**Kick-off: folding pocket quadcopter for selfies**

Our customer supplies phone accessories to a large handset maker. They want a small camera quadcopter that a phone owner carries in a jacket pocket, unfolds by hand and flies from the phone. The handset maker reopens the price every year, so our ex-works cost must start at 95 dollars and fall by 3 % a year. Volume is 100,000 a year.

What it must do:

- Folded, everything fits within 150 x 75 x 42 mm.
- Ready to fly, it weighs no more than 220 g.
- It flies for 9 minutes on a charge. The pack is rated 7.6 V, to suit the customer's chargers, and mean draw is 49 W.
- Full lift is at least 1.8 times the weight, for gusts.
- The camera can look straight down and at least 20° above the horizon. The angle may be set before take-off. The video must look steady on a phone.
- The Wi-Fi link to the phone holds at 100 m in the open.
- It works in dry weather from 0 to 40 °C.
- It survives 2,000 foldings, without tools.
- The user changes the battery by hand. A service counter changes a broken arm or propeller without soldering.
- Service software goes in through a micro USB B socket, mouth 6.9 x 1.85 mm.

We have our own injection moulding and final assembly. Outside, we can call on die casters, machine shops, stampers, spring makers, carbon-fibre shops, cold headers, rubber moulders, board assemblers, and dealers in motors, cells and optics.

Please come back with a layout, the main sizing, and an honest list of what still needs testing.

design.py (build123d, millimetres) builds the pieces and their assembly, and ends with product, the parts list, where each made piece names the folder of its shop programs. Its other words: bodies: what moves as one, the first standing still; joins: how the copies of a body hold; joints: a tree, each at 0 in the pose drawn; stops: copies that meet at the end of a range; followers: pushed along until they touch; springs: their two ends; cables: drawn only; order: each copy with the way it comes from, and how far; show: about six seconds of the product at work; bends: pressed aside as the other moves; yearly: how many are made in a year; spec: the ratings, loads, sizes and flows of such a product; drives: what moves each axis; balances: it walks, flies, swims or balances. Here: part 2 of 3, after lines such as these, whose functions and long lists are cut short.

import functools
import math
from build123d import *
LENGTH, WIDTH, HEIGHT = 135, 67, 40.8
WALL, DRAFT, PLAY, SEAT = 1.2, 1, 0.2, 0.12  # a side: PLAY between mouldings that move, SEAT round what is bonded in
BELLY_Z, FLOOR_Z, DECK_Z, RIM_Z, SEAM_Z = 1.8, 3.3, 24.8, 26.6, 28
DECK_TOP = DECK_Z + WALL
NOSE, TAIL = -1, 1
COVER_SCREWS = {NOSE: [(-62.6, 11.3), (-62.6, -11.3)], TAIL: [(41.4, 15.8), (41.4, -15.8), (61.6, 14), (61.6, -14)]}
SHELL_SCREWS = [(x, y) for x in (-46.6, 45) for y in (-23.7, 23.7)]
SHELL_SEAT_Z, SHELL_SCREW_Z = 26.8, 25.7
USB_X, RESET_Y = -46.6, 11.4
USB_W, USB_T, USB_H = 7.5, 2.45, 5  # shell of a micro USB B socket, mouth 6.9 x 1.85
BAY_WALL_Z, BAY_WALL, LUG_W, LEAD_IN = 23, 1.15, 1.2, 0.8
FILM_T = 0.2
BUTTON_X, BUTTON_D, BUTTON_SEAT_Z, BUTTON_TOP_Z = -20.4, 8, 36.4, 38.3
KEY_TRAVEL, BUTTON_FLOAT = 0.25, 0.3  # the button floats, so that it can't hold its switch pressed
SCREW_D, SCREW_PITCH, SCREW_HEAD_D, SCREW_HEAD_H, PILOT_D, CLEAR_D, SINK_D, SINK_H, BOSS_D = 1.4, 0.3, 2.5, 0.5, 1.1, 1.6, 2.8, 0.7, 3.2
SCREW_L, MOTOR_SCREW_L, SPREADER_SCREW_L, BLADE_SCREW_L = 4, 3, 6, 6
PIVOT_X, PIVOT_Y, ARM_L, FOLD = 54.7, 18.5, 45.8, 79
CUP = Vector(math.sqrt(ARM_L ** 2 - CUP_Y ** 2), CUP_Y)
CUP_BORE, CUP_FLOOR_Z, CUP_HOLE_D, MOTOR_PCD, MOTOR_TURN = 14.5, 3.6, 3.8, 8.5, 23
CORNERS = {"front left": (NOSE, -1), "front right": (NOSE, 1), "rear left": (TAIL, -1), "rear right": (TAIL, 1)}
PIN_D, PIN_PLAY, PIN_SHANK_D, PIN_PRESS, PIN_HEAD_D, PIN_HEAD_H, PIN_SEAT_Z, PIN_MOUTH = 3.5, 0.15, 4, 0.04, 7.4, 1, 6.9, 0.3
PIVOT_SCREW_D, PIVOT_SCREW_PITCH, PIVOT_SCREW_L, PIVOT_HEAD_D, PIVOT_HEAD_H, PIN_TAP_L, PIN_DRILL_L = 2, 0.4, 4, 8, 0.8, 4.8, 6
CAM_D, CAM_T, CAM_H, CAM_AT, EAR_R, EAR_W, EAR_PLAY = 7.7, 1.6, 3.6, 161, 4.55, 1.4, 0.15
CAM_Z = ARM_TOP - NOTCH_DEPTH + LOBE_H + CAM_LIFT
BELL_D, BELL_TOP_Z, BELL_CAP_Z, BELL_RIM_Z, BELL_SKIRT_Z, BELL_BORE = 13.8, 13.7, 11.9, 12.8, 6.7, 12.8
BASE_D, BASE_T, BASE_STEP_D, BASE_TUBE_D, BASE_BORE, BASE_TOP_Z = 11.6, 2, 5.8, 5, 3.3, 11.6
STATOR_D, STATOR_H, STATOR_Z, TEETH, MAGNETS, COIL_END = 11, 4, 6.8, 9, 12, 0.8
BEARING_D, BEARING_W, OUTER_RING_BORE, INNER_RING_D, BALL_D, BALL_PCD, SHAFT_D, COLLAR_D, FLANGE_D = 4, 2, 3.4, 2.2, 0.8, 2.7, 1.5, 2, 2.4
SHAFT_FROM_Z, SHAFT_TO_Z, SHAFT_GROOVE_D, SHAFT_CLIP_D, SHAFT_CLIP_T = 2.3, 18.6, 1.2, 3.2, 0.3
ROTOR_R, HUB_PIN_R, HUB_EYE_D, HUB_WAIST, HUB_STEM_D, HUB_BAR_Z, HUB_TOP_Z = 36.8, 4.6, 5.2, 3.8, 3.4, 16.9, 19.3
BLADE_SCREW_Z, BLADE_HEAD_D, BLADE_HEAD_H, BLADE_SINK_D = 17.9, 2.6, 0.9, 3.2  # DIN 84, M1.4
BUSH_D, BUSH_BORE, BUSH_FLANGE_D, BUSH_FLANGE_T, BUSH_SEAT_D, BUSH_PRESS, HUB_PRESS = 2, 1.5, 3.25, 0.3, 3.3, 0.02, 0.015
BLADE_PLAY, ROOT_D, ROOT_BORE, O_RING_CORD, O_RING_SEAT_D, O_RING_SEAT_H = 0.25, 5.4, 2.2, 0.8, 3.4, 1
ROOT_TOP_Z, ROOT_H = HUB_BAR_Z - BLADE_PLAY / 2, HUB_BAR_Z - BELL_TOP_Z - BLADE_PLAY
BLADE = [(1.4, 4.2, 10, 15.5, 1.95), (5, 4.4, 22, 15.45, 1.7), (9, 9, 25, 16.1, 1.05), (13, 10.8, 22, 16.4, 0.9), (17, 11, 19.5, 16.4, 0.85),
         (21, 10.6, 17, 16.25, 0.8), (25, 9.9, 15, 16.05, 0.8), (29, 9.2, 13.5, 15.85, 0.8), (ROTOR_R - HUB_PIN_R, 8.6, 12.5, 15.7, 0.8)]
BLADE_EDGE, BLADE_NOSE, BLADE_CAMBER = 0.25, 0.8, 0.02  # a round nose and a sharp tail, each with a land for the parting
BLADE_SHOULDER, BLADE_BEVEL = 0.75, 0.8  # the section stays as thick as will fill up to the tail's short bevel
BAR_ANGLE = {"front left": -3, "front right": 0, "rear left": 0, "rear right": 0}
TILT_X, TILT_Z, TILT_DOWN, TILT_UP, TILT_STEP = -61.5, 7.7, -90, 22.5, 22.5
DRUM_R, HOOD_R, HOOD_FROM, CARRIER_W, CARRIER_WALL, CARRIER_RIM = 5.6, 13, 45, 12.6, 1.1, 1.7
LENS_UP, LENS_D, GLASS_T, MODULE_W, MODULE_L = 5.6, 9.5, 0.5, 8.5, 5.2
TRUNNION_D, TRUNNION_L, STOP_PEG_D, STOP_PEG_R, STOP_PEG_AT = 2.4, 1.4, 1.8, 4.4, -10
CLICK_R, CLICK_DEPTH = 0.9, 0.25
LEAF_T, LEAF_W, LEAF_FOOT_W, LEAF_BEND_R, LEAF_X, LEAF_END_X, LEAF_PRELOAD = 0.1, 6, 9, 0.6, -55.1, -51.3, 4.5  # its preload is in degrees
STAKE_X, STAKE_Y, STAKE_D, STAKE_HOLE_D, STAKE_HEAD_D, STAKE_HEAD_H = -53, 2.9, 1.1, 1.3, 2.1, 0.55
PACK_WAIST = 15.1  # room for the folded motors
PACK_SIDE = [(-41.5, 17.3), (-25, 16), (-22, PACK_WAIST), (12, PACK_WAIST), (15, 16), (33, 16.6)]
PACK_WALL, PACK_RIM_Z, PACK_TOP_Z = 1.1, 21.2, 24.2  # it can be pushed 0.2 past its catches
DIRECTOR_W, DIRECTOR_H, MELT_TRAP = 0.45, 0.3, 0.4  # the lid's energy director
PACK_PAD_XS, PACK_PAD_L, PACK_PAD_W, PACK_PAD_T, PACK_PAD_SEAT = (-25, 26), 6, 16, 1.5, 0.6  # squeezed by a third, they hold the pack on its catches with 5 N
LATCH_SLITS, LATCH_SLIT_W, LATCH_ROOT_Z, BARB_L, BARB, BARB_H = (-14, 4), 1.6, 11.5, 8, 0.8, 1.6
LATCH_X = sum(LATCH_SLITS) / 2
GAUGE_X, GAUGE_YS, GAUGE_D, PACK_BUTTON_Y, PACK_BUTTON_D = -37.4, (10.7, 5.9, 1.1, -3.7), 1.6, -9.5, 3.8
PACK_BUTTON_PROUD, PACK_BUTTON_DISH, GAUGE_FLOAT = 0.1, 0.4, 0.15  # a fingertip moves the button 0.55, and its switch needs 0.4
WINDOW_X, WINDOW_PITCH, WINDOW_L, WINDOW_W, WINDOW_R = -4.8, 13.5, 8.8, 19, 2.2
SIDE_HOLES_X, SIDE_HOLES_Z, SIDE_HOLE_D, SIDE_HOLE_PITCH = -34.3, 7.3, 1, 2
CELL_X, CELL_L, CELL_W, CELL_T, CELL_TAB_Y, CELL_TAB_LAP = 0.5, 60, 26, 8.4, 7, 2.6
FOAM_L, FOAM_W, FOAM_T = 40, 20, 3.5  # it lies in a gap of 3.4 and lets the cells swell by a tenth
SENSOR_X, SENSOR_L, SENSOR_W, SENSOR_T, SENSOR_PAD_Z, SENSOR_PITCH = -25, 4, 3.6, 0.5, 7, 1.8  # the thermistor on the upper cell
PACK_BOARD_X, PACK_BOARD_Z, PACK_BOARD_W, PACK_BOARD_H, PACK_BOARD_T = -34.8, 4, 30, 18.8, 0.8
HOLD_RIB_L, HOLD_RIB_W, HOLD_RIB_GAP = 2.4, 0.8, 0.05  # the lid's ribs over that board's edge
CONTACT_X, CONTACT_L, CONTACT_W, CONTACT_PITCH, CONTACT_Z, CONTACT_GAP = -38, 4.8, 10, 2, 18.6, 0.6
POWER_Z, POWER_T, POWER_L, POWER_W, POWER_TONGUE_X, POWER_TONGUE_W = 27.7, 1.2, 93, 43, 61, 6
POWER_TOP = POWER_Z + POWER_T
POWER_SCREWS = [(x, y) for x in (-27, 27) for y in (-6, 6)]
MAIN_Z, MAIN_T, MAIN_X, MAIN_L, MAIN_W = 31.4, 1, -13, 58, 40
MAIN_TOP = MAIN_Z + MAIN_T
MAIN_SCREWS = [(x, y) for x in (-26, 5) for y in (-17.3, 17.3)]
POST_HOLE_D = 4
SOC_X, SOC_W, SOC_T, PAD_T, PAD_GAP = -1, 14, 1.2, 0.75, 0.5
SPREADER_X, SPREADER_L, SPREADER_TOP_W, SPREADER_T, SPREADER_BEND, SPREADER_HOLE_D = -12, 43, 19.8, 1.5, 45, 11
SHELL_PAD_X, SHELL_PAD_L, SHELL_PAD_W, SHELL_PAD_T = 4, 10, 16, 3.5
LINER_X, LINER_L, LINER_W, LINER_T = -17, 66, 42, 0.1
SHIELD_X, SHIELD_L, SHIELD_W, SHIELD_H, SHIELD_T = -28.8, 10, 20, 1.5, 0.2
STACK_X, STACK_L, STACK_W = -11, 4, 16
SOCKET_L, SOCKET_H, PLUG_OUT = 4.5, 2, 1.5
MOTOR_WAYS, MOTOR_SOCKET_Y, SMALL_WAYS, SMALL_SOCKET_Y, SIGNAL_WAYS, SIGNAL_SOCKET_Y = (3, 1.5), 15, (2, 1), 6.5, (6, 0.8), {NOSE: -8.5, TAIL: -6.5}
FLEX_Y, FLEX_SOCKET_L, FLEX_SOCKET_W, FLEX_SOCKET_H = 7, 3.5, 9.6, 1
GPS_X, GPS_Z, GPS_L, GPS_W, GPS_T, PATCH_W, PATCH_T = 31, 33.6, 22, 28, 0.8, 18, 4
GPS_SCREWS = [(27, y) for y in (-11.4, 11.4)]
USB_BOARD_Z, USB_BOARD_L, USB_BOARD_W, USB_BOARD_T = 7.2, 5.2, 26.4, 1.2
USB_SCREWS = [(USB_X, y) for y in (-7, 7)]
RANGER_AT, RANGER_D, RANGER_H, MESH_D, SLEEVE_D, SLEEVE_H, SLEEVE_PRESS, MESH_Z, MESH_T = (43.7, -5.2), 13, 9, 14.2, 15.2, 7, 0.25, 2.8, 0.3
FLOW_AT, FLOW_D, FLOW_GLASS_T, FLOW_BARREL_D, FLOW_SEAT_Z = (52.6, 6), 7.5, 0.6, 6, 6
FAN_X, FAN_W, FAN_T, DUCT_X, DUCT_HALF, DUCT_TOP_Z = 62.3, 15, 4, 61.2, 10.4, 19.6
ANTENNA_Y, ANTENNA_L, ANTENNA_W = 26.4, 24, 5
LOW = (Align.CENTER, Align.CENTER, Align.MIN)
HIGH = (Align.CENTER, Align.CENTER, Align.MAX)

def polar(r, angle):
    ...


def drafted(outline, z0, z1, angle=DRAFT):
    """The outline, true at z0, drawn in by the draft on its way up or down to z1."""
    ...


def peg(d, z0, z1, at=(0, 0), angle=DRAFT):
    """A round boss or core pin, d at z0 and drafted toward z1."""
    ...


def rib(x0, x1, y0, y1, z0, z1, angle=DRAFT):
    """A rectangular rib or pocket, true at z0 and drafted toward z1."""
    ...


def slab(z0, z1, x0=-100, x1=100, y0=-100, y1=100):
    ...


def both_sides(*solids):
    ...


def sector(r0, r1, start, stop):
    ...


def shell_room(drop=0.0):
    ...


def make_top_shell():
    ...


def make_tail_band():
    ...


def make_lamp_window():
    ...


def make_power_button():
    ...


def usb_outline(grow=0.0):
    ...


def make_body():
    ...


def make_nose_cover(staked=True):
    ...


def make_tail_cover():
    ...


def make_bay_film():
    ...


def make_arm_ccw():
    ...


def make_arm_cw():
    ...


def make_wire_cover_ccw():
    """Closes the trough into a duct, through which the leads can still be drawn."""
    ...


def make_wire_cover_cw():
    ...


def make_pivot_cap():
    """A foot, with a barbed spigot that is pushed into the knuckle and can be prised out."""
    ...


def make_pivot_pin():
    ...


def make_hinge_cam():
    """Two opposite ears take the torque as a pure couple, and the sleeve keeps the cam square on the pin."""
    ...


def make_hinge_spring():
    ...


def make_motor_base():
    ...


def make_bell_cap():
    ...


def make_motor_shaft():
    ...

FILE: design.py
def make_stator_core():
    with BuildPart() as core:
        with BuildSketch():
            Circle(BASE_TUBE_D / 2 + 0.7)
            with PolarLocations(STATOR_D / 2 - 1.5, TEETH):
                Rectangle(2.4, 1.1)
            with PolarLocations(0, TEETH):
                add(sector(STATOR_D / 2 - 0.45, STATOR_D / 2, -15, 15))
            Circle(BASE_TUBE_D / 2 + 0.015, mode=Mode.SUBTRACT)
        extrude(amount=STATOR_H)
    return core.part


def make_stator_winding():
    with BuildPart() as winding:
        with BuildSketch(*[Plane(polar(3.3, a), x_dir=polar(1, a + 90), z_dir=polar(1, a)) for a in range(0, 360, 360 // TEETH)]):
            with Locations((0, STATOR_H / 2)):
                RectangleRounded(2.2, STATOR_H + 2 * COIL_END, 0.8)
                Rectangle(1.1, STATOR_H, mode=Mode.SUBTRACT)
        extrude(amount=1.6)
        with Locations((0, 0, -COIL_END - 0.1)):  # the ring of wire that links the coils
            add(tube(8, 7, 0.5))
    return winding.part


def make_magnet_ring():
    with BuildPart() as ring:
        add(tube(BELL_D, BELL_BORE + 0.03, BELL_RIM_Z - BELL_SKIRT_Z))
        with BuildSketch():
            with PolarLocations(0, MAGNETS):
                add(sector(STATOR_D / 2 + 0.2, BELL_BORE / 2 + 0.1, -12, 12))
        extrude(amount=STATOR_H + 2 * (STATOR_Z - BELL_SKIRT_Z))
    return ring.part


def make_hub():
    bar, top = HUB_BAR_Z - BELL_TOP_Z, HUB_TOP_Z - BELL_TOP_Z
    with BuildPart() as hub:
        with BuildSketch(Plane.XY.offset(bar)) as plan:
            with GridLocations(2 * HUB_PIN_R, 0, 2, 1):
                Circle(HUB_EYE_D / 2)
            Rectangle(2 * HUB_PIN_R, HUB_WAIST)
            fillet(plan.vertices().filter_by_position(Axis.X, -HUB_PIN_R + 0.1, HUB_PIN_R - 0.1), 3)
        extrude(amount=top - bar)
        fillet(hub.faces().sort_by(Axis.Z)[-1].edges(), 0.25)
        add(peg(HUB_STEM_D, bar, PLAY, angle=0.6))
        with Locations([(side * HUB_PIN_R, 0, top) for side in (-1, 1)]):
            CounterBoreHole((BUSH_D - BUSH_PRESS) / 2, BLADE_SINK_D / 2, HUB_TOP_Z - BLADE_SCREW_Z)
        Cylinder((SHAFT_D - HUB_PRESS) / 2, top, align=LOW, mode=Mode.SUBTRACT)  # tight on the shaft's tip, which centres it
        add([peg(SHAFT_D + 0.4, PLAY, PLAY + 0.6, angle=30)] + [peg(BUSH_D + 0.3, bar, bar + 0.3, (side * HUB_PIN_R, 0), 45) for side in (-1, 1)], mode=Mode.SUBTRACT)
    return hub.part


def bush_profile():
    """Outside of the blade's bush as (radius, z) from the bell's top face."""
    r, flange, top = BUSH_D / 2, BUSH_FLANGE_D / 2, BLADE_SCREW_Z - BELL_TOP_Z
    return [(flange - 0.1, -BUSH_FLANGE_T), (flange, 0.1 - BUSH_FLANGE_T), (flange, 0), (r, 0), (r, top), (BUSH_BORE / 2, top)]


def make_blade_bush():
    with BuildPart() as bush:
        with BuildSketch(Plane.XZ):
            Polygon((BUSH_BORE / 2, -BUSH_FLANGE_T), *bush_profile(), align=None)
        revolve(axis=Axis.Z)
    return bush.part


def blade_line(row, side, share):
    """A point of a blade section's upper (1), middle (0) or lower (-1) line; share runs from 0 at the nose through 1 at the shoulder to 2 at the tail."""
    x, chord, pitch, z, thick = row
    slant, body = math.cos(math.radians(pitch)), min(share, 1)
    aft = body * (chord / slant - BLADE_BEVEL) + (share - body) * BLADE_BEVEL
    swell = 2.969 * math.sqrt(body) - 1.26 * body - 3.516 * body ** 2 + 2.843 * body ** 3 - 1.036 * body ** 4  # NACA four-digit
    taper = math.sqrt(1 - max(1 - aft / BLADE_NOSE, 0) ** 2) * (1 + body - share)
    depth, y = BLADE_EDGE + (BLADE_SHOULDER - BLADE_EDGE + (thick - BLADE_SHOULDER) * swell) * taper, chord / 2 - aft * slant
    return Vector(x, y, z - ROOT_TOP_Z + y * math.tan(math.radians(pitch)) + BLADE_CAMBER * (chord - 4 * y ** 2 / chord) + side * depth / 2 / slant)


def blade_curve(row, side):
    """From the nose to the tail."""
    points = [blade_line(row, side, k * (k + 1) / 110) for k in range(11)]  # close together round the nose
    return [Edge.make_spline(points, parameters=list(range(11))), Edge.make_line(points[-1], blade_line(row, side, 2))]


@functools.cache
def make_blade_ccw():
    with BuildPart() as blade:
        sections = []
        for row in BLADE:
            nose, tail = (Edge.make_line(blade_line(row, 1, share), blade_line(row, -1, share)) for share in (0, 2))
            sections.append(Face(Wire([nose, *blade_curve(row, 1), tail, *blade_curve(row, -1)])))
        loft(sections)
        Cylinder(ROOT_D / 2, ROOT_H, align=HIGH)
        Hole(ROOT_BORE / 2)
        with Locations((0, 0, -ROOT_H)):  # the O-ring's seat
            Cylinder(O_RING_SEAT_D / 2, O_RING_SEAT_H, align=LOW, mode=Mode.SUBTRACT)
            Cone(O_RING_SEAT_D / 2 + 0.15, O_RING_SEAT_D / 2, 0.15, align=LOW, mode=Mode.SUBTRACT)
    return blade.part


def make_blade_cw():
    with BuildPart() as blade:
        add(make_blade_ccw())
        mirror(about=Plane.XZ, mode=Mode.REPLACE)
    return blade.part


# ================================================================ camera; the carrier's z is its tilt axis and points to the aircraft's left
def carrier_outline(inset=0.0):
    face_top = math.sqrt((HOOD_R - inset) ** 2 - (DRUM_R - inset) ** 2)
    back = [polar(math.sqrt((r - inset) ** 2 - inset ** 2), HOOD_FROM) + polar(inset, HOOD_FROM + 90) for r in (DRUM_R, HOOD_R)]
    with BuildSketch() as outline:
        with BuildLine():
            drum = ThreePointArc((inset - DRUM_R, 0), (0, inset - DRUM_R), back[0])
            Line(*back)
            hood = RadiusArc(back[1], (inset - DRUM_R, face_top), inset - HOOD_R)
            Line(hood @ 1, drum @ 0)
        make_face()
    return outline.sketch


def carrier_room():
    half = CARRIER_W / 2
    with BuildPart() as room:
        add(drafted(carrier_outline(CARRIER_RIM), -half, half - CARRIER_WALL, 0.55))
        add(rib(-DRUM_R, 1.2, LENS_UP - MODULE_W / 2 - 1.4, LENS_UP - MODULE_W / 2 - SEAT, half, -MODULE_W / 2, 0.55), mode=Mode.SUBTRACT)  # shelf
        add(rib(-3.4, 0.6, LENS_UP - 0.6, LENS_UP + 0.6, half, MODULE_W / 2 + SEAT), mode=Mode.SUBTRACT)
        with BuildSketch(Plane.XY.offset(-half)):  # rebate for the side
            add(carrier_outline(CARRIER_WALL))
        extrude(amount=CARRIER_WALL)
    return room.part


def lens_opening():
    face = Plane((-DRUM_R - 1, LENS_UP, 0), z_dir=(1, 0, 0))
    return [Solid.make_cylinder(LENS_D / 2 + SEAT, 1 + GLASS_T + 0.05, face), Solid.make_cylinder(3.4, CARRIER_RIM + 1.3, face)]


def flex_way():
    return Rot(0, 0, HOOD_FROM) * rib(6.2, 7.5, -0.4, 2, -CARRIER_W / 2, 3.2, 0.6)


def make_camera_carrier():
    half = CARRIER_W / 2
    with BuildPart() as carrier:
        add(drafted(carrier_outline(), -half, half, 0.55))
        add([carrier_room(), flex_way(), *lens_opening()], mode=Mode.SUBTRACT)
        # Thumb ribs underneath, and one notch behind for each click
        grooves = [(0.3, 0.15, 192 + 10 * k) for k in range(7)] + [(CLICK_R, CLICK_DEPTH, TILT_UP - TILT_STEP * k) for k in range(6)]
        for r, depth, angle in grooves:
            lean = Plane(polar(DRUM_R + r - depth, angle) + Vector(0, 0, -half), z_dir=polar(-0.0105, angle) + Vector(0, 0, 1))
            add(Solid.make_cone(r, r + 0.05, CARRIER_W + 0.5, lean), mode=Mode.SUBTRACT)
        with Locations((0, 0, half)):  # trunnion and stop peg
            Cylinder(TRUNNION_D / 2, TRUNNION_L, align=LOW)
            with Locations(polar(STOP_PEG_R, STOP_PEG_AT)):
                Cylinder(STOP_PEG_D / 2, TRUNNION_L, align=LOW)
    return carrier.part


def make_carrier_side():
    with BuildPart() as side:
        with BuildSketch():
            add(carrier_outline(CARRIER_WALL + SEAT))
        extrude(amount=-CARRIER_WALL)
        with Locations((0, 0, -CARRIER_WALL)):
            Cylinder(TRUNNION_D / 2, TRUNNION_L, align=HIGH)
    return side.part


def make_camera_module():
    with BuildPart() as module:
        Box(MODULE_W, MODULE_W, MODULE_L - 1.2, align=HIGH)
        with Locations((0, 0, 1.2 - MODULE_L)):
            Box(MODULE_W, MODULE_W, 0.5, align=HIGH)
        Cylinder(3.2, 0.4, align=LOW)
        with Locations((0, 0, 0.4)):
            Cone(1.2, 2.2, 0.3, align=HIGH, mode=Mode.SUBTRACT)
    return module.part


def leaf_path():
    """The detent leaf from its foot to its tip as (straight, bend to the right after it); its nose lies in a notch of the carrier."""
    r, turn = LEAF_BEND_R + LEAF_T / 2, math.radians(45)
    nose_x = TILT_X + DRUM_R - CLICK_DEPTH - 0.09 + LEAF_T / 2
    flank = (LEAF_X - nose_x - 2 * r * (1 - math.cos(turn))) / math.sin(turn)
    upright = TILT_Z - FLOOR_Z - LEAF_T / 2 - r - 2 * r * math.sin(turn) - flank * math.cos(turn)
    return [(LEAF_END_X - LEAF_X - r, 90), (upright, -45), (flank, 90), (0.7, 0)]


def strip_section(start, heading, path, radius, thickness):
    """The section of a bent strip, from the middle of its thickness at start: straights, each followed by a bend to the right."""
    at, edges = Vector(start), []
    for straight, bend in path:
        way, left = polar(1, heading), polar(thickness / 2, heading + 90)
        end = at + way * straight
        edges += [Edge.make_line(at + left * s, end + left * s) for s in (1, -1)]
        at = end
        if bend:
            centre = at + polar(radius + thickness / 2, heading - math.copysign(90, bend))
            spun = lambda p, share: centre + (p - centre).rotate(Axis.Z, -bend * share)
            edges += [Edge.make_three_point_arc(*(spun(at + left * s, k / 2) for k in range(3))) for s in (1, -1)]
            at, heading = spun(at, 1), heading - bend
    ends = [Edge.make_line(edges[0] @ 0, edges[1] @ 0), Edge.make_line(edges[-2] @ 1, edges[-1] @ 1)]
    return Face(Wire.combine(edges + ends)[0])


def make_detent_leaf():
    with BuildPart() as leaf:
        with BuildSketch(Plane.XZ):
            add(strip_section((0, LEAF_T / 2), 180, leaf_path(), LEAF_BEND_R, LEAF_T))
        extrude(amount=LEAF_W / 2, both=True)
        with BuildSketch():
            with Locations((STAKE_X - LEAF_END_X + 0.2, 0)):
                Rectangle(2 * (LEAF_END_X - STAKE_X - 0.2), LEAF_FOOT_W)
        extrude(amount=LEAF_T)
        with Locations([(STAKE_X - LEAF_END_X, side * STAKE_Y) for side in (-1, 1)]):
            Cylinder(STAKE_HOLE_D / 2, 1, mode=Mode.SUBTRACT)
    return leaf.part


# ================================================================ battery
def pack_plan(inset=0.0):
    with BuildSketch() as plan:
        Polygon(*PACK_SIDE[::-1], *[(x, -y) for x, y in PACK_SIDE], align=None)
        fillet(plan.vertices().group_by(Axis.X)[0] + plan.vertices().group_by(Axis.X)[-1], 1.6)
        if inset:
            offset(amount=-inset, kind=Kind.INTERSECTION)
    return plan.sketch


def latch_slits():
    y = PACK_WAIST
    return both_sides(*(rib(x - LATCH_SLIT_W / 2, x + LATCH_SLIT_W / 2, y - 1.8, y + 0.5, PACK_RIM_Z, LATCH_ROOT_Z, 0.6) for x in LATCH_SLITS))


def side_holes():
    places = [(SIDE_HOLES_X + i * SIDE_HOLE_PITCH, SIDE_HOLES_Z + j * SIDE_HOLE_PITCH) for i in (-1, 0, 1) for j in (-0.5, 0.5)]
    return [Solid.make_cylinder(SIDE_HOLE_D / 2, 4, Plane((x, 14.4, z), z_dir=(0, 1, 0))) for x, z in places]


def make_battery_case():
    y, floor = PACK_WAIST, BELLY_Z + PACK_WALL
    with BuildPart() as room:
        add(drafted(pack_plan(PACK_WALL), PACK_RIM_Z, floor, 0.6))
        # Guides and seats for the protection board
        guides = [rib(x, x + 1.1, PACK_BOARD_W / 2 - 1, 20, floor - 1, PACK_BOARD_Z + 1.3, 0.6) for x in (PACK_BOARD_X - PACK_BOARD_T - SEAT - 1.1, PACK_BOARD_X + SEAT)]
        add(both_sides(*guides, rib(PACK_BOARD_X - 1.3, PACK_BOARD_X + 0.5, PACK_BOARD_W / 2 - 0.9, 20, floor - 1, PACK_BOARD_Z)), mode=Mode.SUBTRACT)
    with BuildPart() as case:
        add(drafted(pack_plan(), PACK_RIM_Z, BELLY_Z, 0.6))
        fillet(case.faces().sort_by(Axis.Z)[0].edges(), 0.5)
        add([room.part, *latch_slits(), *both_sides(*side_holes())], mode=Mode.SUBTRACT)
        with BuildSketch(Plane.YZ.offset(LATCH_X)):  # barbs on the two latch tabs
            top = PACK_RIM_Z + BARB_H
            Polygon((y - PACK_WALL, PACK_RIM_Z), (y + BARB, PACK_RIM_Z), (y + BARB, PACK_RIM_Z + 0.3), (y - 0.1, top), (y - PACK_WALL + 0.05, top), align=None)
            mirror(about=Plane.YZ)
        extrude(amount=BARB_L / 2, both=True)
        with BuildSketch(Plane.XY.offset(BELLY_Z)):  # windows that bare the lower cell to the air
            with Locations((WINDOW_X, 0)):
                with GridLocations(WINDOW_PITCH, 0, 4, 1):
                    RectangleRounded(WINDOW_L, WINDOW_W, WINDOW_R)
        extrude(amount=PACK_WALL, mode=Mode.SUBTRACT)
        with Locations([(GAUGE_X, at, BELLY_Z) for at in GAUGE_YS]):
            Cylinder(GAUGE_D / 2, PACK_WALL, align=LOW, mode=Mode.SUBTRACT)
        with Locations((GAUGE_X, PACK_BUTTON_Y, BELLY_Z)):
            r = PACK_BUTTON_D / 2 + 0.15
            Cylinder(r, PACK_WALL, align=LOW, mode=Mode.SUBTRACT)
            Cone(r + PACK_BUTTON_DISH, r, PACK_BUTTON_DISH, align=LOW, mode=Mode.SUBTRACT)
    return case.part


def lid_recess():
    """Room for the latch tabs to be pressed in."""
    y = PACK_WAIST
    return both_sides(rib(LATCH_SLITS[0] - 1, LATCH_SLITS[1] + 1, y - 2.3, y + 3, PACK_TOP_Z + 0.5, PACK_RIM_Z - 1))


def make_battery_lid(welded=True):
    under = PACK_TOP_Z - PACK_WALL
    with BuildPart() as lid:
        add(drafted(pack_plan(), PACK_RIM_Z, PACK_TOP_Z))
        chamfer(lid.faces().sort_by(Axis.Z)[-1].edges(), LEAD_IN)
        add(drafted(pack_plan(PACK_WALL), PACK_RIM_Z, under), mode=Mode.SUBTRACT)
        if not welded:  # the energy director along the rim, and the trap inside it that takes its melt
            tip, flank, foot = PACK_RIM_Z - DIRECTOR_H, DIRECTOR_H * math.tan(math.radians(30)), PACK_WALL - MELT_TRAP
            add(drafted(pack_plan(foot - DIRECTOR_W), PACK_RIM_Z, tip, 30))
            add(drafted(pack_plan(foot - flank), tip, PACK_RIM_Z, 30) + drafted(pack_plan(foot), PACK_RIM_Z, PACK_RIM_Z + MELT_TRAP + 0.1, 45), mode=Mode.SUBTRACT)
        # Sunk seats for the two pads
        for x in PACK_PAD_XS:
            a, b = PACK_PAD_L / 2 + PLAY, PACK_PAD_W / 2 + PLAY
            add(rib(x - a - PACK_WALL, x + a + PACK_WALL, -b - PACK_WALL, b + PACK_WALL, under, under - PACK_PAD_SEAT))
            add(rib(x - a, x + a, -b, b, PACK_TOP_Z, PACK_TOP_Z - PACK_PAD_SEAT), mode=Mode.SUBTRACT)
        # Ribs that hold the protection board on its seats against the gauge button and the blades' pull
        x, y, edge = PACK_BOARD_X - PACK_BOARD_T / 2, PACK_BUTTON_Y, PACK_BOARD_Z + PACK_BOARD_H
        add(both_sides(rib(x - HOLD_RIB_L / 2, x + HOLD_RIB_L / 2, y - HOLD_RIB_W / 2, y + HOLD_RIB_W / 2, under, edge + HOLD_RIB_GAP)))
        # Tongues that centre it on the case for welding
        front, rear = PACK_SIDE[0][0] + PACK_WALL, PACK_SIDE[-1][0] - PACK_WALL
        for x0, x1, wall_x in ((front + SEAT, front + SEAT + 1, front - 0.5), (rear - SEAT - 1, rear - SEAT, rear + 0.5)):
            add(both_sides(slab(PACK_RIM_Z - 0.8, PACK_RIM_Z, x0, x1, 8, 14.6), slab(PACK_RIM_Z, under, min(x0, wall_x), max(x1, wall_x), 8, 14.6)))
        add(lid_recess(), mode=Mode.SUBTRACT)
        with Locations((CONTACT_X, 0, PACK_TOP_Z)):
            Box(CONTACT_L + 2 * PLAY, CONTACT_W + 2 * PLAY, 2 * PACK_WALL, mode=Mode.SUBTRACT)
    return lid.part


def make_battery_button():
    with BuildPart() as button:
        with Locations((0, 0, PACK_WALL)):
            Cylinder(PACK_BUTTON_D / 2, PACK_WALL + PACK_BUTTON_PROUD, align=HIGH)
            chamfer(button.edges().sort_by(Axis.Z)[0], 0.25)
            Cylinder(PACK_BUTTON_D / 2 + 0.6, 0.9, align=LOW)
    return button.part


# ================================================================ boards and their metal
def board(outline, holes, thickness):
    with BuildPart() as plate:
        with BuildSketch():
            Polygon(*outline, align=None)
            for x, y, d in holes:
                with Locations((x, y)):
                    Circle(d / 2, mode=Mode.SUBTRACT)
        extrude(amount=thickness)
    return plate.part


def octagon(length, width, corner, x=0):
    a, b = length / 2, width / 2
    side = [(x + a, b - corner), (x + a - corner, b), (x - a + corner, b), (x - a, b - corner)]
    return side + [(u, -v) for u, v in side[::-1]]


TONGUE = [(POWER_L / 2, POWER_TONGUE_W / 2 + 1), (POWER_L / 2 + 1, POWER_TONGUE_W / 2), (POWER_TONGUE_X, POWER_TONGUE_W / 2)]
BUTTON_NOTCH = [(dx - PACK_BUTTON_Y, dy - PACK_BOARD_H / 2) for dx, dy in ((-2.9, 0), (-2.3, 0.6), (2.3, 0.6), (2.9, 0))]
PACK_BOARD_CORNERS = octagon(PACK_BOARD_W, PACK_BOARD_H, 0.3)
BOARDS = {  # outline, holes, thickness
    "power": (octagon(POWER_L, POWER_W, 2) + [(x, -y) for x, y in TONGUE] + TONGUE[::-1],
              [(*at, CLEAR_D) for at in POWER_SCREWS] + [(*at, POST_HOLE_D) for at in MAIN_SCREWS + GPS_SCREWS], POWER_T),
    "main": (octagon(MAIN_L, MAIN_W, 3, MAIN_X), [(*at, CLEAR_D) for at in MAIN_SCREWS], MAIN_T),
    "satellite": (octagon(GPS_L, GPS_W, 2, GPS_X), [(*at, CLEAR_D) for at in GPS_SCREWS], GPS_T),
    "usb": (octagon(USB_BOARD_L, USB_BOARD_W, 0.8, USB_X), [(*at, CLEAR_D) for at in USB_SCREWS], USB_BOARD_T),
    "battery": (PACK_BOARD_CORNERS[:6] + BUTTON_NOTCH + PACK_BOARD_CORNERS[6:], [], PACK_BOARD_T),
}


def make_power_board():
    return board(*BOARDS["power"])


def make_main_board():
    return board(*BOARDS["main"])


def make_satellite_board():
    return board(*BOARDS["satellite"])


def make_usb_board():
    return board(*BOARDS["usb"])


def make_battery_board():
    return board(*BOARDS["battery"])


def spreader_path():
    """The heat spreader's hat section from one edge to the other."""
    r, turn = 1.5 * SPREADER_T, math.radians(SPREADER_BEND)
    slope = (SOC_T + PAD_GAP - 2 * r * (1 - math.cos(turn))) / math.sin(turn)
    foot = (MAIN_W - SPREADER_TOP_W) / 2 - 2 * r * math.sin(turn) - slope * math.cos(turn)
    return [(foot, -SPREADER_BEND), (slope, SPREADER_BEND), (SPREADER_TOP_W, SPREADER_BEND), (slope, -SPREADER_BEND), (foot, 0)]


def make_heat_spreader():
    with BuildPart() as spreader:
        with BuildSketch(Plane.YZ):
            add(strip_section((-MAIN_W / 2, SPREADER_T / 2), 0, spreader_path(), SPREADER_T, SPREADER_T))
        extrude(amount=SPREADER_L / 2, both=True)
        with Locations([(x - SPREADER_X, y) for x, y in MAIN_SCREWS]):
            Cylinder(CLEAR_D / 2, 8, mode=Mode.SUBTRACT)
        with Locations((BUTTON_X - SPREADER_X, 0)):
            Cylinder(SPREADER_HOLE_D / 2, 8, mode=Mode.SUBTRACT)
    return spreader.part


def make_shield_can():
    bend = 2 * SHIELD_T
    with BuildPart() as can:
        for plane, span, length in ((Plane.XZ, SHIELD_L, SHIELD_W), (Plane.YZ, SHIELD_W, SHIELD_L)):
            with BuildSketch(plane):
                leg = SHIELD_H - bend
                add(strip_section(((SHIELD_T - span) / 2, 0), 90, [(leg, 90), (span - 2 * bend, 90), (leg, 0)], SHIELD_T, SHIELD_T))
            extrude(amount=length / 2 - bend - 0.5, both=True)
    return can.part


def make_thermal_pad():
    return brick(SOC_W, SOC_W, PAD_T)


def make_shell_pad():
    return brick(SHELL_PAD_L, SHELL_PAD_W, SHELL_PAD_T)


def make_ranger_sleeve():
    with BuildPart() as sleeve:
        add(tube(SLEEVE_D + SLEEVE_PRESS, RANGER_D - SLEEVE_PRESS, SLEEVE_H))
        add(tube(RANGER_D, RANGER_D - 1.4, 0.6))
    return sleeve.part


# ================================================================ bought parts
def tube(outside, inside, height):
    with BuildPart() as ring:
        Cylinder(outside / 2, height, align=LOW)
        if inside:
            Cylinder(inside / 2, height, align=LOW, mode=Mode.SUBTRACT)
    return ring.part


def brick(length, width, height, edge=0.0):
    with BuildPart() as solid:
        Box(length, width, height, align=LOW)
        if edge:
            fillet(solid.edges().filter_by(Axis.X), edge)
    return solid.part


def make_screw(length):
    with BuildPart() as screw:
        Cylinder(SCREW_HEAD_D / 2, SCREW_HEAD_H, align=LOW)
        fillet(screw.edges().sort_by(Axis.Z)[-1], 0.25)
        Cylinder(SCREW_D / 2, length, align=HIGH)
        chamfer(screw.edges().sort_by(Axis.Z)[0], 0.2)
        with Locations((0, 0, SCREW_HEAD_H)):
            Box(1.4, 0.35, 0.4, align=HIGH, mode=Mode.SUBTRACT)
            Box(0.35, 1.4, 0.4, align=HIGH, mode=Mode.SUBTRACT)
    return screw.part


def make_blade_screw():
    with BuildPart() as screw:
        Cylinder(BLADE_HEAD_D / 2, BLADE_HEAD_H, align=LOW)
        fillet(screw.edges().sort_by(Axis.Z)[-1], 0.2)
        Cylinder(SCREW_D / 2, BLADE_SCREW_L, align=HIGH)
        chamfer(screw.edges().sort_by(Axis.Z)[0], 0.2)
        with Locations((0, 0, BLADE_HEAD_H)):
            Box(BLADE_HEAD_D + 1, 0.4, 0.45, align=HIGH, mode=Mode.SUBTRACT)
    return screw.part


def make_pivot_screw():
    with BuildPart() as screw:
        Cylinder(PIVOT_HEAD_D / 2, PIVOT_HEAD_H, align=LOW)
        fillet(screw.edges().sort_by(Axis.Z)[-1], 0.3)
        Cylinder(PIVOT_SCREW_D / 2, PIVOT_SCREW_L, align=HIGH)
        chamfer(screw.edges().sort_by(Axis.Z)[0], 0.25)
        with Locations((0, 0, PIVOT_HEAD_H)):
            Box(2, 0.45, 0.7, align=HIGH, mode=Mode.SUBTRACT)
            Box(0.45, 2, 0.7, align=HIGH, mode=Mode.SUBTRACT)
    return screw.part


def make_o_ring():
    with BuildPart() as ring:
        Torus((BUSH_D + O_RING_CORD) / 2, O_RING_CORD / 2)
    return ring.part


def make_liner():
    with BuildPart() as liner:
        with BuildSketch(Plane.XY.offset(SEAM_Z)):
            with Locations((LINER_X, 0)):
                RectangleRounded(LINER_L, LINER_W, 6)
            with Locations((BUTTON_X, 0)):
                Circle(BUTTON_D / 2 + 2.5, mode=Mode.SUBTRACT)
        extrude(amount=HEIGHT - SEAM_Z)
        add(shell_room(0.02), mode=Mode.INTERSECT)
        add(shell_room(0.02 + LINER_T), mode=Mode.SUBTRACT)
    return liner.part


def make_outer_ring():
    with BuildPart() as ring:
        add(tube(BEARING_D, OUTER_RING_BORE, BEARING_W))
        with Locations((0, 0, 0.15)):  # the shields lie below its faces
            add(tube(OUTER_RING_BORE, INNER_RING_D + 0.1, BEARING_W - 0.3))
        with Locations((0, 0, BEARING_W / 2)):  # the row of balls
            Torus(BALL_PCD / 2, BALL_D / 2)
    return ring.part


def make_inner_ring():
    with BuildPart() as ring:
        add(tube(INNER_RING_D, SHAFT_D, BEARING_W))
        with Locations((0, 0, BEARING_W / 2)):
            Torus(BALL_PCD / 2, BALL_D / 2 + 0.01, mode=Mode.SUBTRACT)
    return ring.part


def make_clip(groove, outside, thickness):
    """DIN 6799, open toward +x."""
    with BuildPart() as clip:
        add(tube(outside, groove, thickness))
        Box(outside, 0.85 * groove, 3 * thickness, align=(Align.MIN, Align.CENTER, Align.CENTER), mode=Mode.SUBTRACT)
    return clip.part


def make_socket(ways, pitch):
    """A side-entry socket with its mouth at x = 0, facing +x; the keyway takes the plug's rib."""
    with BuildPart() as socket:
        Box(SOCKET_L, ways * pitch + 1.8, SOCKET_H, align=(Align.MAX, Align.CENTER, Align.MIN))
        with Locations((0, 0, SOCKET_H / 2)):
            Box(6, ways * pitch + 0.6, 1.2, mode=Mode.SUBTRACT)
            Box(6, 1, 1, align=LOW, mode=Mode.SUBTRACT)
    return socket.part


def make_plug(ways, pitch):
    with BuildPart() as plug:
        with Locations((0, 0, SOCKET_H / 2)):
            Box(3, ways * pitch + 0.64, 1.2, align=(Align.MAX, Align.CENTER, Align.CENTER))
            Box(2.5, 0.9, 0.9, align=(Align.MAX, Align.CENTER, Align.MIN))
            Box(PLUG_OUT, ways * pitch + 1.4, SOCKET_H - 0.3, align=(Align.MIN, Align.CENTER, Align.CENTER))
    return plug.part


def make_stack_header():
    gap = MAIN_Z - POWER_TOP
    with BuildPart() as header:
        Box(STACK_L, STACK_W, gap / 2, align=LOW)
        Box(STACK_L - 2, STACK_W - 2, gap - 0.5, align=LOW)
    return header.part


def make_stack_socket():
    gap = MAIN_Z - POWER_TOP
    with BuildPart() as socket:
        Box(STACK_L, STACK_W, gap / 2, align=HIGH)
        with Locations((0, 0, -0.4)):
            Box(STACK_L - 2, STACK_W - 2, gap, align=HIGH, mode=Mode.SUBTRACT)
    return socket.part


def contact_blades(deeper=0.0):
    return [Pos(0, (k - 2) * CONTACT_PITCH) * slab(CONTACT_Z + 1.5 - deeper, PACK_TOP_Z + CONTACT_GAP, -1.4, 1.4, -0.25, 0.25) for k in range(5)]


def make_blade_contacts():
    with BuildPart() as contacts:
        with Locations((0, 0, POWER_Z)):
            Box(CONTACT_L, CONTACT_W, POWER_Z - PACK_TOP_Z - CONTACT_GAP, align=HIGH)
        add(contact_blades())
    return contacts.part


def make_battery_socket():
    with BuildPart() as socket:
        with Locations((0, 0, CONTACT_Z)):
            Box(CONTACT_L, CONTACT_W, PACK_TOP_Z - CONTACT_Z, align=LOW)
        add(contact_blades(CONTACT_GAP), mode=Mode.SUBTRACT)
    return socket.part


def make_power_switch():
    with BuildPart() as switch:
        Box(3, 3.6, 1, align=LOW)
        with Locations((0, 0, 1)):
            Cylinder(0.85, 0.4, align=HIGH, mode=Mode.SUBTRACT)
    return switch.part

def make_side_switch():
    with BuildPart() as switch:
        Box(2.8, 4.5, 2.2, align=LOW)
        Box(1.3, 2.1, 0.8, align=LOW, mode=Mode.SUBTRACT)
    return switch.part


def make_usb_socket():
    with BuildPart() as socket:
        with BuildSketch():
            add(usb_outline())
        extrude(amount=USB_H)
        with BuildSketch():
            add(usb_outline(-0.3))
            with Locations((-0.3, 0)):
                Rectangle(0.6, 5, mode=Mode.SUBTRACT)
        extrude(amount=3.5, mode=Mode.SUBTRACT)
    return socket.part


def make_mesh():
    with BuildPart() as mesh:
        with BuildSketch():
            Circle(SLEEVE_D / 2 - 0.1)
            with Locations([Location(p, 45) for i in range(-6, 7) for j in range(-6, 7) if (p := polar(1.15 * i, 45) + polar(1.15 * j, 135)).length < MESH_D / 2 - 0.4]):
                Rectangle(0.75, 0.75, mode=Mode.SUBTRACT)
        extrude(amount=MESH_T)
    return mesh.part


def make_flow_camera():
    with BuildPart() as camera:
        Box(7, 7, 2.5, align=LOW)
        Cylinder(FLOW_BARREL_D / 2, 3, align=HIGH)
    return camera.part


def make_fan():
    with BuildPart() as fan:
        Box(FAN_W, FAN_W, FAN_T)
        with BuildSketch():
            with PolarLocations(0, 7):
                add(sector(3.6, FAN_W / 2 - 0.6, -19, 19))
        extrude(amount=FAN_T / 2, both=True, mode=Mode.SUBTRACT)
    return fan.part


def make_patch():
    with BuildPart() as patch:
        Box(PATCH_W, PATCH_W, PATCH_T - 0.1, align=LOW)
        chamfer(patch.edges().filter_by(Axis.Z), 1.5)
        Box(PATCH_W - 5, PATCH_W - 5, PATCH_T, align=LOW)
    return patch.part


# ================================================================ places
def hand(corner):
    """1 where the rotor turns anticlockwise, seen from above."""
    end, side = CORNERS[corner]
    return -end * side


def pivot_at(corner, z=0.0, angle=0.0):
    """On the pivot's axis; the angle is given as at the front right pivot."""
    end, side = CORNERS[corner]
    return Location((end * PIVOT_X, side * PIVOT_Y, z), (0 if end == NOSE else 180) + hand(corner) * angle)


def arm_at(corner, z=0.0):
    return pivot_at(corner, z, FOLD)


def motor_at(corner, z=0.0):
    return arm_at(corner, z) * Pos(CUP.X, hand(corner) * CUP.Y)


def base_at(corner, z=0.0):
    return motor_at(corner, z) * Rot(0, 0, hand(corner) * MOTOR_TURN)


def rotor_at(corner, z=0.0):
    return Location(motor_at(corner, z).position, BAR_ANGLE[corner])


def blade_at(corner, k):
    return rotor_at(corner, ROOT_TOP_Z) * Rot(0, 0, 180 * k) * Pos(HUB_PIN_R, 0)


def socket_at(x, y, z):
    """A socket on a board's front or rear edge, facing outward."""
    return Location((x, y, z), 180 * (x < 0))


CCW, CW = ([c for c in CORNERS if hand(c) == h] for h in (1, -1))
UPSIDE_DOWN = Rot(180, 0, 0)
CAMERA = Location(Plane((TILT_X, 0, TILT_Z), x_dir=(1, 0, 0), z_dir=(0, -1, 0)))
LENS = Location(Plane((TILT_X - DRUM_R, 0, TILT_Z + LENS_UP), x_dir=(0, 1, 0), z_dir=(-1, 0, 0)))
PACK_BOARD = Location(Plane((PACK_BOARD_X, 0, PACK_BOARD_Z + PACK_BOARD_H / 2), x_dir=(0, -1, 0), z_dir=(-1, 0, 0)))
GAUGE_SWITCH = Location((PACK_BOARD_X - PACK_BOARD_T - 1.4, PACK_BUTTON_Y, BELLY_Z + PACK_WALL + 1.8))
MOTOR_SOCKETS = [socket_at(end * POWER_L / 2, side * MOTOR_SOCKET_Y, POWER_TOP) for end, side in CORNERS.values()]
SMALL_SOCKETS = [socket_at(POWER_L / 2, side * SMALL_SOCKET_Y, POWER_TOP) for side in (-1, 1)]  # ranger, fan
SIGNAL_SOCKETS = [socket_at(MAIN_X + end * MAIN_L / 2, SIGNAL_SOCKET_Y[end], MAIN_TOP) for end in (NOSE, TAIL)]  # USB board, satellite board

if __name__ == "__main__":
    arm_ccw, arm_cw, cover_ccw, cover_cw, blade_ccw, blade_cw = make_arm_ccw(), make_arm_cw(), make_wire_cover_ccw(), make_wire_cover_cw(), make_blade_ccw(), make_blade_cw()
    cap, pin, cam, spring, pivot_screw = make_pivot_cap(), make_pivot_pin(), make_hinge_cam(), make_hinge_spring(), make_pivot_screw()
    base, bell_cap, shaft, core, winding, magnets = make_motor_base(), make_bell_cap(), make_motor_shaft(), make_stator_core(), make_stator_winding(), make_magnet_ring()
    outer_ring, inner_ring, shaft_clip = make_outer_ring(), make_inner_ring(), make_clip(SHAFT_GROOVE_D, SHAFT_CLIP_D, SHAFT_CLIP_T)
    hub, blade_screw, motor_screw, screw, spreader_screw = make_hub(), make_blade_screw(), make_screw(MOTOR_SCREW_L), make_screw(SCREW_L), make_screw(SPREADER_SCREW_L)
    bush, o_ring, pack_pad = make_blade_bush(), make_o_ring(), brick(PACK_PAD_L, PACK_PAD_W, PACK_PAD_T)
    cell, antenna = brick(CELL_L, CELL_W, CELL_T, 1.2), brick(ANTENNA_L, ANTENNA_W, FILM_T)
    flex_socket = brick(FLEX_SOCKET_L, FLEX_SOCKET_W, FLEX_SOCKET_H)
    motor_socket, small_socket, signal_socket = (make_socket(*w) for w in (MOTOR_WAYS, SMALL_WAYS, SIGNAL_WAYS))
    motor_plug, small_plug, signal_plug = (make_plug(*w) for w in (MOTOR_WAYS, SMALL_WAYS, SIGNAL_WAYS))
    bearing_levels, pack_floor = (CUP_FLOOR_Z, BASE_TOP_Z - BEARING_W), BELLY_Z + PACK_WALL
    assembly = Compound(children=[
        Location() * make_body(),  # Body-1
        Location() * make_top_shell(),  # Top shell-1
        Location() * make_tail_band(),  # Tail band-1
        Location() * make_lamp_window(),  # Lamp window-1
        Location((BUTTON_X, 0, BUTTON_SEAT_Z)) * make_power_button(),  # Power button-1
        Location() * make_nose_cover(),  # Nose cover-1
        Location() * make_tail_cover(),  # Tail cover-1
        Location((0, 0, DECK_Z - FILM_T)) * make_bay_film(),  # Bay film-1
        *[arm_at(c) * arm_ccw for c in CCW],  # Arm ccw
        *[arm_at(c) * arm_cw for c in CW],  # Arm cw
        *[arm_at(c, BELLY_Z) * cover_ccw for c in CCW],  # Wire cover ccw
        *[arm_at(c, BELLY_Z) * cover_cw for c in CW],  # Wire cover cw
        *[arm_at(c) * cap for c in CORNERS],  # Pivot cap
        *[arm_at(c, PIN_SEAT_Z) * pin for c in CORNERS],  # Pivot pin
        *[arm_at(c, DECK_TOP) * pivot_screw for c in CORNERS],  # Pivot screw
        *[pivot_at(c, CAM_Z, CAM_AT) * cam for c in CORNERS],  # Hinge cam
        *[pivot_at(c, CAM_Z + CAM_T) * spring for c in CORNERS],  # Hinge spring
        *[base_at(c, CUP_FLOOR_Z) * base for c in CORNERS],  # Motor base
        *[motor_at(c, STATOR_Z) * core for c in CORNERS],  # Stator core
        *[motor_at(c, STATOR_Z) * winding for c in CORNERS],  # Stator winding
        *[motor_at(c, z) * outer_ring for c in CORNERS for z in bearing_levels],  # Bearing outer ring
        *[motor_at(c, z) * inner_ring for c in CORNERS for z in bearing_levels],  # Bearing inner ring
        *[rotor_at(c, SHAFT_FROM_Z) * shaft for c in CORNERS],  # Motor shaft
        *[rotor_at(c, CUP_FLOOR_Z - SHAFT_CLIP_T) * shaft_clip for c in CORNERS],  # Shaft clip
        *[rotor_at(c, BELL_SKIRT_Z) * magnets for c in CORNERS],  # Magnet ring
        *[rotor_at(c, BELL_CAP_Z) * bell_cap for c in CORNERS],  # Bell cap
        *[base_at(c, BELLY_Z + SINK_H) * Rot(0, 0, 90 * k) * Pos(MOTOR_PCD / 2, 0) * UPSIDE_DOWN * motor_screw for c in CORNERS for k in range(4)],  # Motor screw
        *[rotor_at(c, BELL_TOP_Z) * hub for c in CORNERS],  # Hub
        *[blade_at(c, k) * Pos(0, 0, BELL_TOP_Z - ROOT_TOP_Z) * bush for c in CORNERS for k in (0, 1)],  # Blade bush
        *[blade_at(c, k) * Pos(0, 0, O_RING_SEAT_H - O_RING_CORD / 2 - ROOT_H) * o_ring for c in CORNERS for k in (0, 1)],  # Blade O-ring
        *[blade_at(c, k) * blade_ccw for c in CCW for k in (0, 1)],  # Blade ccw
        *[blade_at(c, k) * blade_cw for c in CW for k in (0, 1)],  # Blade cw
        *[blade_at(c, k) * Location((0, 0, BLADE_SCREW_Z - ROOT_TOP_Z), -20) * blade_screw for c in CORNERS for k in (0, 1)],  # Blade screw
        CAMERA * make_camera_carrier(),  # Camera carrier-1
        CAMERA * Pos(0, 0, CARRIER_WALL - CARRIER_W / 2) * make_carrier_side(),  # Carrier side-1
        LENS * Pos(0, 0, -CARRIER_RIM - 0.55) * make_camera_module(),  # Camera module-1
        LENS * Pos(0, 0, -GLASS_T - 0.05) * tube(LENS_D, 0, GLASS_T),  # Lens glass-1
        Location((LEAF_END_X, 0, FLOOR_Z)) * make_detent_leaf(),  # Detent leaf-1
        Location() * make_battery_case(),  # Battery case-1
        Location() * make_battery_lid(),  # Battery lid-1
        Location((GAUGE_X, PACK_BUTTON_Y, BELLY_Z)) * make_battery_button(),  # Battery button-1
        *[Location((CELL_X, 0, pack_floor + k * CELL_T)) * cell for k in (0, 1)],  # Cell
        Location((CELL_X, 0, pack_floor + 2 * CELL_T)) * brick(FOAM_L, FOAM_W, FOAM_T),  # Cell pad-1
        Location((SENSOR_X, 0, pack_floor + 2 * CELL_T)) * brick(SENSOR_L, SENSOR_W, SENSOR_T),  # Thermistor-1
        *[Location((x, 0, PACK_TOP_Z - PACK_PAD_SEAT)) * pack_pad for x in PACK_PAD_XS],  # Pack pad
        PACK_BOARD * make_battery_board(),  # Battery board-1
        Location((CONTACT_X, 0, 0)) * make_battery_socket(),  # Battery socket-1
        GAUGE_SWITCH * make_side_switch(),  # Gauge switch-1
        GAUGE_SWITCH * Pos(0, 0, GAUGE_FLOAT - 0.9) * brick(1.2, 2, 1.7 - GAUGE_FLOAT - KEY_TRAVEL),  # Gauge switch key-1
        Location((0, 0, POWER_Z)) * make_power_board(),  # Power board-1
        Location((CONTACT_X, 0, 0)) * make_blade_contacts(),  # Blade contacts-1
        Location((STACK_X, 0, POWER_TOP)) * make_stack_header(),  # Stack header-1
        *[at * motor_socket for at in MOTOR_SOCKETS],  # Motor socket
        *[at * motor_plug for at in MOTOR_SOCKETS],  # Motor plug
        *[at * small_socket for at in SMALL_SOCKETS],  # Two-way socket
        *[at * small_plug for at in SMALL_SOCKETS],  # Two-way plug
        Location((0, 0, MAIN_Z)) * make_main_board(),  # Main board-1
        Location((STACK_X, 0, MAIN_Z)) * make_stack_socket(),  # Stack socket-1
        *[at * signal_socket for at in SIGNAL_SOCKETS],  # Six-way socket
        *[at * signal_plug for at in SIGNAL_SOCKETS],  # Six-way plug
        *[Location((MAIN_X + end * (MAIN_L / 2 - 0.5 - FLEX_SOCKET_L / 2), FLEX_Y, MAIN_TOP)) * flex_socket for end in (NOSE, TAIL)],  # Flex socket
        Location((SOC_X, 0, MAIN_TOP)) * brick(SOC_W, SOC_W, SOC_T),  # Processor-1
        Location((SOC_X, 0, MAIN_TOP + SOC_T + PAD_GAP - PAD_T)) * make_thermal_pad(),  # Thermal pad-1
        Location((SHIELD_X, 0, MAIN_TOP)) * make_shield_can(),  # Shield can-1
        Location((SPREADER_X, 0, MAIN_TOP)) * make_heat_spreader(),  # Heat spreader-1
        Location((SHELL_PAD_X, 0, MAIN_TOP + SOC_T + PAD_GAP + SPREADER_T)) * make_shell_pad(),  # Shell pad-1
        Location() * make_liner(),  # Graphite liner-1
        Location((BUTTON_X, 0, MAIN_TOP)) * make_power_switch(),  # Power switch-1
        Location((BUTTON_X, 0, MAIN_TOP + 0.6 + KEY_TRAVEL)) * tube(1.6, 0, 0.9 - KEY_TRAVEL),  # Power switch key-1
        Location((0, 0, GPS_Z)) * make_satellite_board(),  # Satellite board-1
        Location((GPS_X, 0, GPS_Z + GPS_T)) * make_patch(),  # Patch antenna-1
        *[Location((0, side * ANTENNA_Y, DECK_TOP)) * antenna for side in (-1, 1)],  # Film antenna
        Location((0, 0, USB_BOARD_Z)) * make_usb_board(),  # USB board-1
        Location((USB_X, 0, USB_BOARD_Z - USB_H)) * make_usb_socket(),  # USB socket-1
        Location((*RANGER_AT, MESH_Z)) * make_mesh(),  # Ranger mesh-1
        Location((*RANGER_AT, MESH_Z + MESH_T)) * make_ranger_sleeve(),  # Ranger sleeve-1
        Location((*RANGER_AT, MESH_Z + MESH_T + 0.6)) * tube(RANGER_D, 0, RANGER_H),  # Ranger-1
        Location((*FLOW_AT, BELLY_Z)) * tube(FLOW_D, 0, FLOW_GLASS_T),  # Flow window-1
        Location((*FLOW_AT, FLOW_SEAT_Z)) * make_flow_camera(),  # Flow camera-1
        Location((FAN_X, 0, FLOOR_Z + FAN_W / 2), (0, 90, 0)) * make_fan(),  # Fan-1
        *[Location((*at, BELLY_Z + SINK_H)) * UPSIDE_DOWN * screw for at in COVER_SCREWS[NOSE] + COVER_SCREWS[TAIL]],  # Cover screw
        *[Location((*at, SHELL_SCREW_Z)) * UPSIDE_DOWN * screw for at in SHELL_SCREWS],  # Shell screw
        *[Location((*at, MAIN_TOP + SPREADER_T)) * spreader_screw for at in MAIN_SCREWS],  # Spreader screw
        *[Location((*at, POWER_TOP)) * screw for at in POWER_SCREWS],  # Board screw
        *[Location((*at, USB_BOARD_Z + USB_BOARD_T)) * screw for at in USB_SCREWS],  # Board screw
        *[Location((*at, GPS_Z + GPS_T)) * screw for at in GPS_SCREWS],  # Board screw
    ])


# ================================================================ product
WHITE, BLACK = "#f1f0ec plastic", "#141414 plastic"
SWING = [-132, 132]  # a blade swings until it meets the hub
STOW = {NOSE: (27, -131, 57.5), TAIL: (24, 57.7, -131.5)}  # rotor and its two blades, nested along the arm under the deck


def made(name, material, finish, **more):
    return {name: {"folder": name.lower().replace(" ", "_"), "material": material, "finish": finish, **more}}


def bought(name, sold_as, material, finish, grams, **more):
    return {name: {"bought": sold_as, "material": material, "finish": finish, "grams": grams, **more}}


def thread(male, d, pitch, start, end):
    return {"male": male, "d": d, "pitch": pitch, "from": list(start), "to": list(end)}


def micro_screw(name, length, kind="thread-forming micro screw 1.4 x {}, cross recess", pitch=-0.45):
    return bought(name, kind.format(length), "steel", "nickel", round(0.02 + 0.01 * length, 2), threads=[thread(True, SCREW_D, pitch, (0, 0, 0), (0, 0, -length))])


def tapped(radius, count, depth):
    return [thread(False, SCREW_D, SCREW_PITCH, polar(radius, a), polar(radius, a) + Vector(0, 0, depth)) for a in range(0, 360, 360 // count)]


def copies(name, *numbers):
    return [f"{name}-{n}" for n in numbers]


def of(corner, name, each=1):
    """The copies of a piece at one corner; handed pieces are counted among their own hand."""
    kin = list(CORNERS)
    if name in ("Arm", "Wire cover", "Blade"):
        name, kin = (f"{name} ccw", CCW) if corner in CCW else (f"{name} cw", CW)
    found = copies(name, *range(each * kin.index(corner) + 1, each * kin.index(corner) + each + 1))
    return found if each > 1 else found[0]


def point(place, x=0.0, y=0.0, z=0.0):
    return [round(v, 3) for v in (place * Pos(x, y, z)).position]


def way(place, x, y, z):
    return [round(a - b, 3) for a, b in zip(point(place, x, y, z), point(place))]


def stowed(corner):
    rotor, first, second = STOW[CORNERS[corner][0]]
    return {f"{corner} rotor": rotor - hand(corner) * BAR_ANGLE[corner], f"{corner} blade 1": first, f"{corner} blade 2": second}


def put(names, source=(0, 0, 1), travel=25):
    return {"put": [names] if isinstance(names, str) else list(names), "from": list(source), "travel": travel}


ABOVE, BELOW, FRONT, REAR = (0, 0, 1), (0, 0, -1), (-1, 0, 0), (1, 0, 0)
STATOR, BEARING = "frameless outrunner stator 1104, 9 teeth, wound for 4800 rpm/V, 7.6 V 4 A", "ball bearing 681XZZ 1.5 x 4 x 2, radial play MC4"
TACT, SIDE_TACT = "tactile switch 3 x 3.6, 3 N, 0.25 mm travel", "side-push tactile switch 4.5 x 2.8, 1.6 N, 0.25 mm travel"
pieces = {
    **made("Body", "PC-ABS", WHITE), **made("Top shell", "PC-ABS", WHITE), **made("Tail band", "PC", "#4a4d4c plastic"), **made("Lamp window", "PC", "#1a1c20 plastic"),
    **made("Power button", "PC", "#dfe4e6 plastic"), **made("Nose cover", "PC-ABS", WHITE, set=True), **made("Tail cover", "PC-ABS", WHITE), **made("Bay film", "PC", BLACK),
    **made("Arm ccw", "PA6-GF30", WHITE), **made("Arm cw", "PA6-GF30", WHITE), **made("Wire cover ccw", "PA6-GF30", WHITE), **made("Wire cover cw", "PA6-GF30", WHITE),
    **made("Pivot cap", "TPU", WHITE), **made("Hinge cam", "acetal (POM)", BLACK), **made("Hinge spring", "stainless steel 304", "stainless steel"),
    **made("Pivot pin", "cold-heading steel C10C", "nickel",
           threads=[thread(False, PIVOT_SCREW_D, PIVOT_SCREW_PITCH, (0, 0, DECK_TOP - PIN_SEAT_Z), (0, 0, DECK_TOP - PIN_SEAT_Z - PIN_TAP_L))]),
    **made("Motor base", "aluminium 6061-T6", "aluminium", threads=tapped(MOTOR_PCD / 2, 4, BASE_T)),
    **made("Bell cap", "aluminium 6061-T6", "black anodised aluminium", threads=tapped(HUB_PIN_R, 2, BELL_TOP_Z - BELL_CAP_Z - BUSH_FLANGE_T)), **made("Blade bush", "cold-heading steel C10C", "nickel"),
    **made("Motor shaft", "bearing steel 100Cr6", "steel"), **made("Hub", "PA6-GF30", WHITE), **made("Blade ccw", "PA6-GF30", BLACK), **made("Blade cw", "PA6-GF30", BLACK),
    **made("Camera carrier", "PC-ABS", WHITE), **made("Carrier side", "PC-ABS", WHITE), **made("Detent leaf", "stainless spring steel 301", "stainless steel", flexible=True),
    **made("Battery case", "PC-ABS V0", WHITE), **made("Battery lid", "PC-ABS V0", WHITE, set=True), **made("Battery button", "PC-ABS V0", WHITE),
    **made("Power board", "FR4", "green"), **made("Main board", "FR4", "green"), **made("Satellite board", "FR4", "green"), **made("USB board", "FR4", "green"), **made("Battery board", "FR4", "green"),
    **made("Heat spreader", "aluminium 5052-H32", "aluminium"), **made("Shield can", "nickel silver", "nickel"), **made("Thermal pad", "silicone", "#7fa6c9 rubber"), **made("Ranger sleeve", "silicone", "black rubber"),
    **made("Shell pad", "silicone", "#7fa6c9 rubber"), **bought("Graphite liner", "self-adhesive graphite film 0.1, insulated on both faces, 66 x 42", "plastic", "#3a3b3d plastic", 0.5),
    **bought("Pivot screw", "wafer head screw M2 x 4, head 8 x 0.8, cross recess, with locking patch", "steel", "nickel", 0.38,
             threads=[thread(True, PIVOT_SCREW_D, PIVOT_SCREW_PITCH, (0, 0, 0), (0, 0, -PIVOT_SCREW_L))]),
    **bought("Blade O-ring", "O-ring 2 x 0.8, silicone 40 Shore A", "silicone", "black rubber", 0.005),
    **bought("Shaft clip", "E-clip DIN 6799, size 1.2", "spring steel", "blackened steel", 0.01),
    **bought("Stator core", STATOR, "steel", "steel", 1.3), **bought("Stator winding", STATOR, "copper", "copper", 0.9),
    **bought("Magnet ring", "frameless outrunner rotor 1104, steel ring with 12 NdFeB magnets", "steel", "steel", 1.7),
    **bought("Bearing outer ring", BEARING, "steel", "steel", 0.1), **bought("Bearing inner ring", BEARING, "steel", "steel", 0.03),
    **micro_screw("Motor screw", MOTOR_SCREW_L, "micro pan head screw M1.4 x {}, cross recess, with locking patch", SCREW_PITCH),
    **micro_screw("Blade screw", BLADE_SCREW_L, "slotted cheese head screw DIN 84 M1.4 x {}, with locking patch", SCREW_PITCH),
    **micro_screw("Cover screw", SCREW_L), **micro_screw("Shell screw", SCREW_L), **micro_screw("Board screw", SCREW_L), **micro_screw("Spreader screw", SPREADER_SCREW_L),
    **bought("Camera module", "camera module 13 MP, 1/3.06 inch, f/2.2, 75 degrees, 8.5 x 8.5, with flex lead", "plastic", BLACK, 0.9),
    **bought("Lens glass", "cover glass 9.5 x 0.5", "glass", "#0b0b10 plastic", 0.1),
    **bought("Cell", "lithium polymer pouch cell 3.8 V 1220 mAh, 20 C, 60 x 26 x 8.4", "lithium polymer", "aluminium", 24.5),
    **bought("Cell pad", "self-adhesive foam pad 40 x 20 x 3.5", "foam", "black foam", 0.35), **bought("Pack pad", "self-adhesive foam pad 16 x 6 x 1.5", "foam", "black foam", 0.03),
    **bought("Thermistor", "film NTC thermistor 10k, 4 x 3.6 x 0.5, with two leads", "plastic", "#b8732a plastic", 0.02),
    **bought("Battery socket", "blade battery socket, 5 ways, 8 A a way", "plastic", BLACK, 0.6), **bought("Blade contacts", "blade battery header, 5 ways, 8 A a way", "brass", "gold", 0.6),
    **bought("Gauge switch", SIDE_TACT, "plastic", "nickel", 0.04), **bought("Gauge switch key", SIDE_TACT, "plastic", BLACK, 0.01),
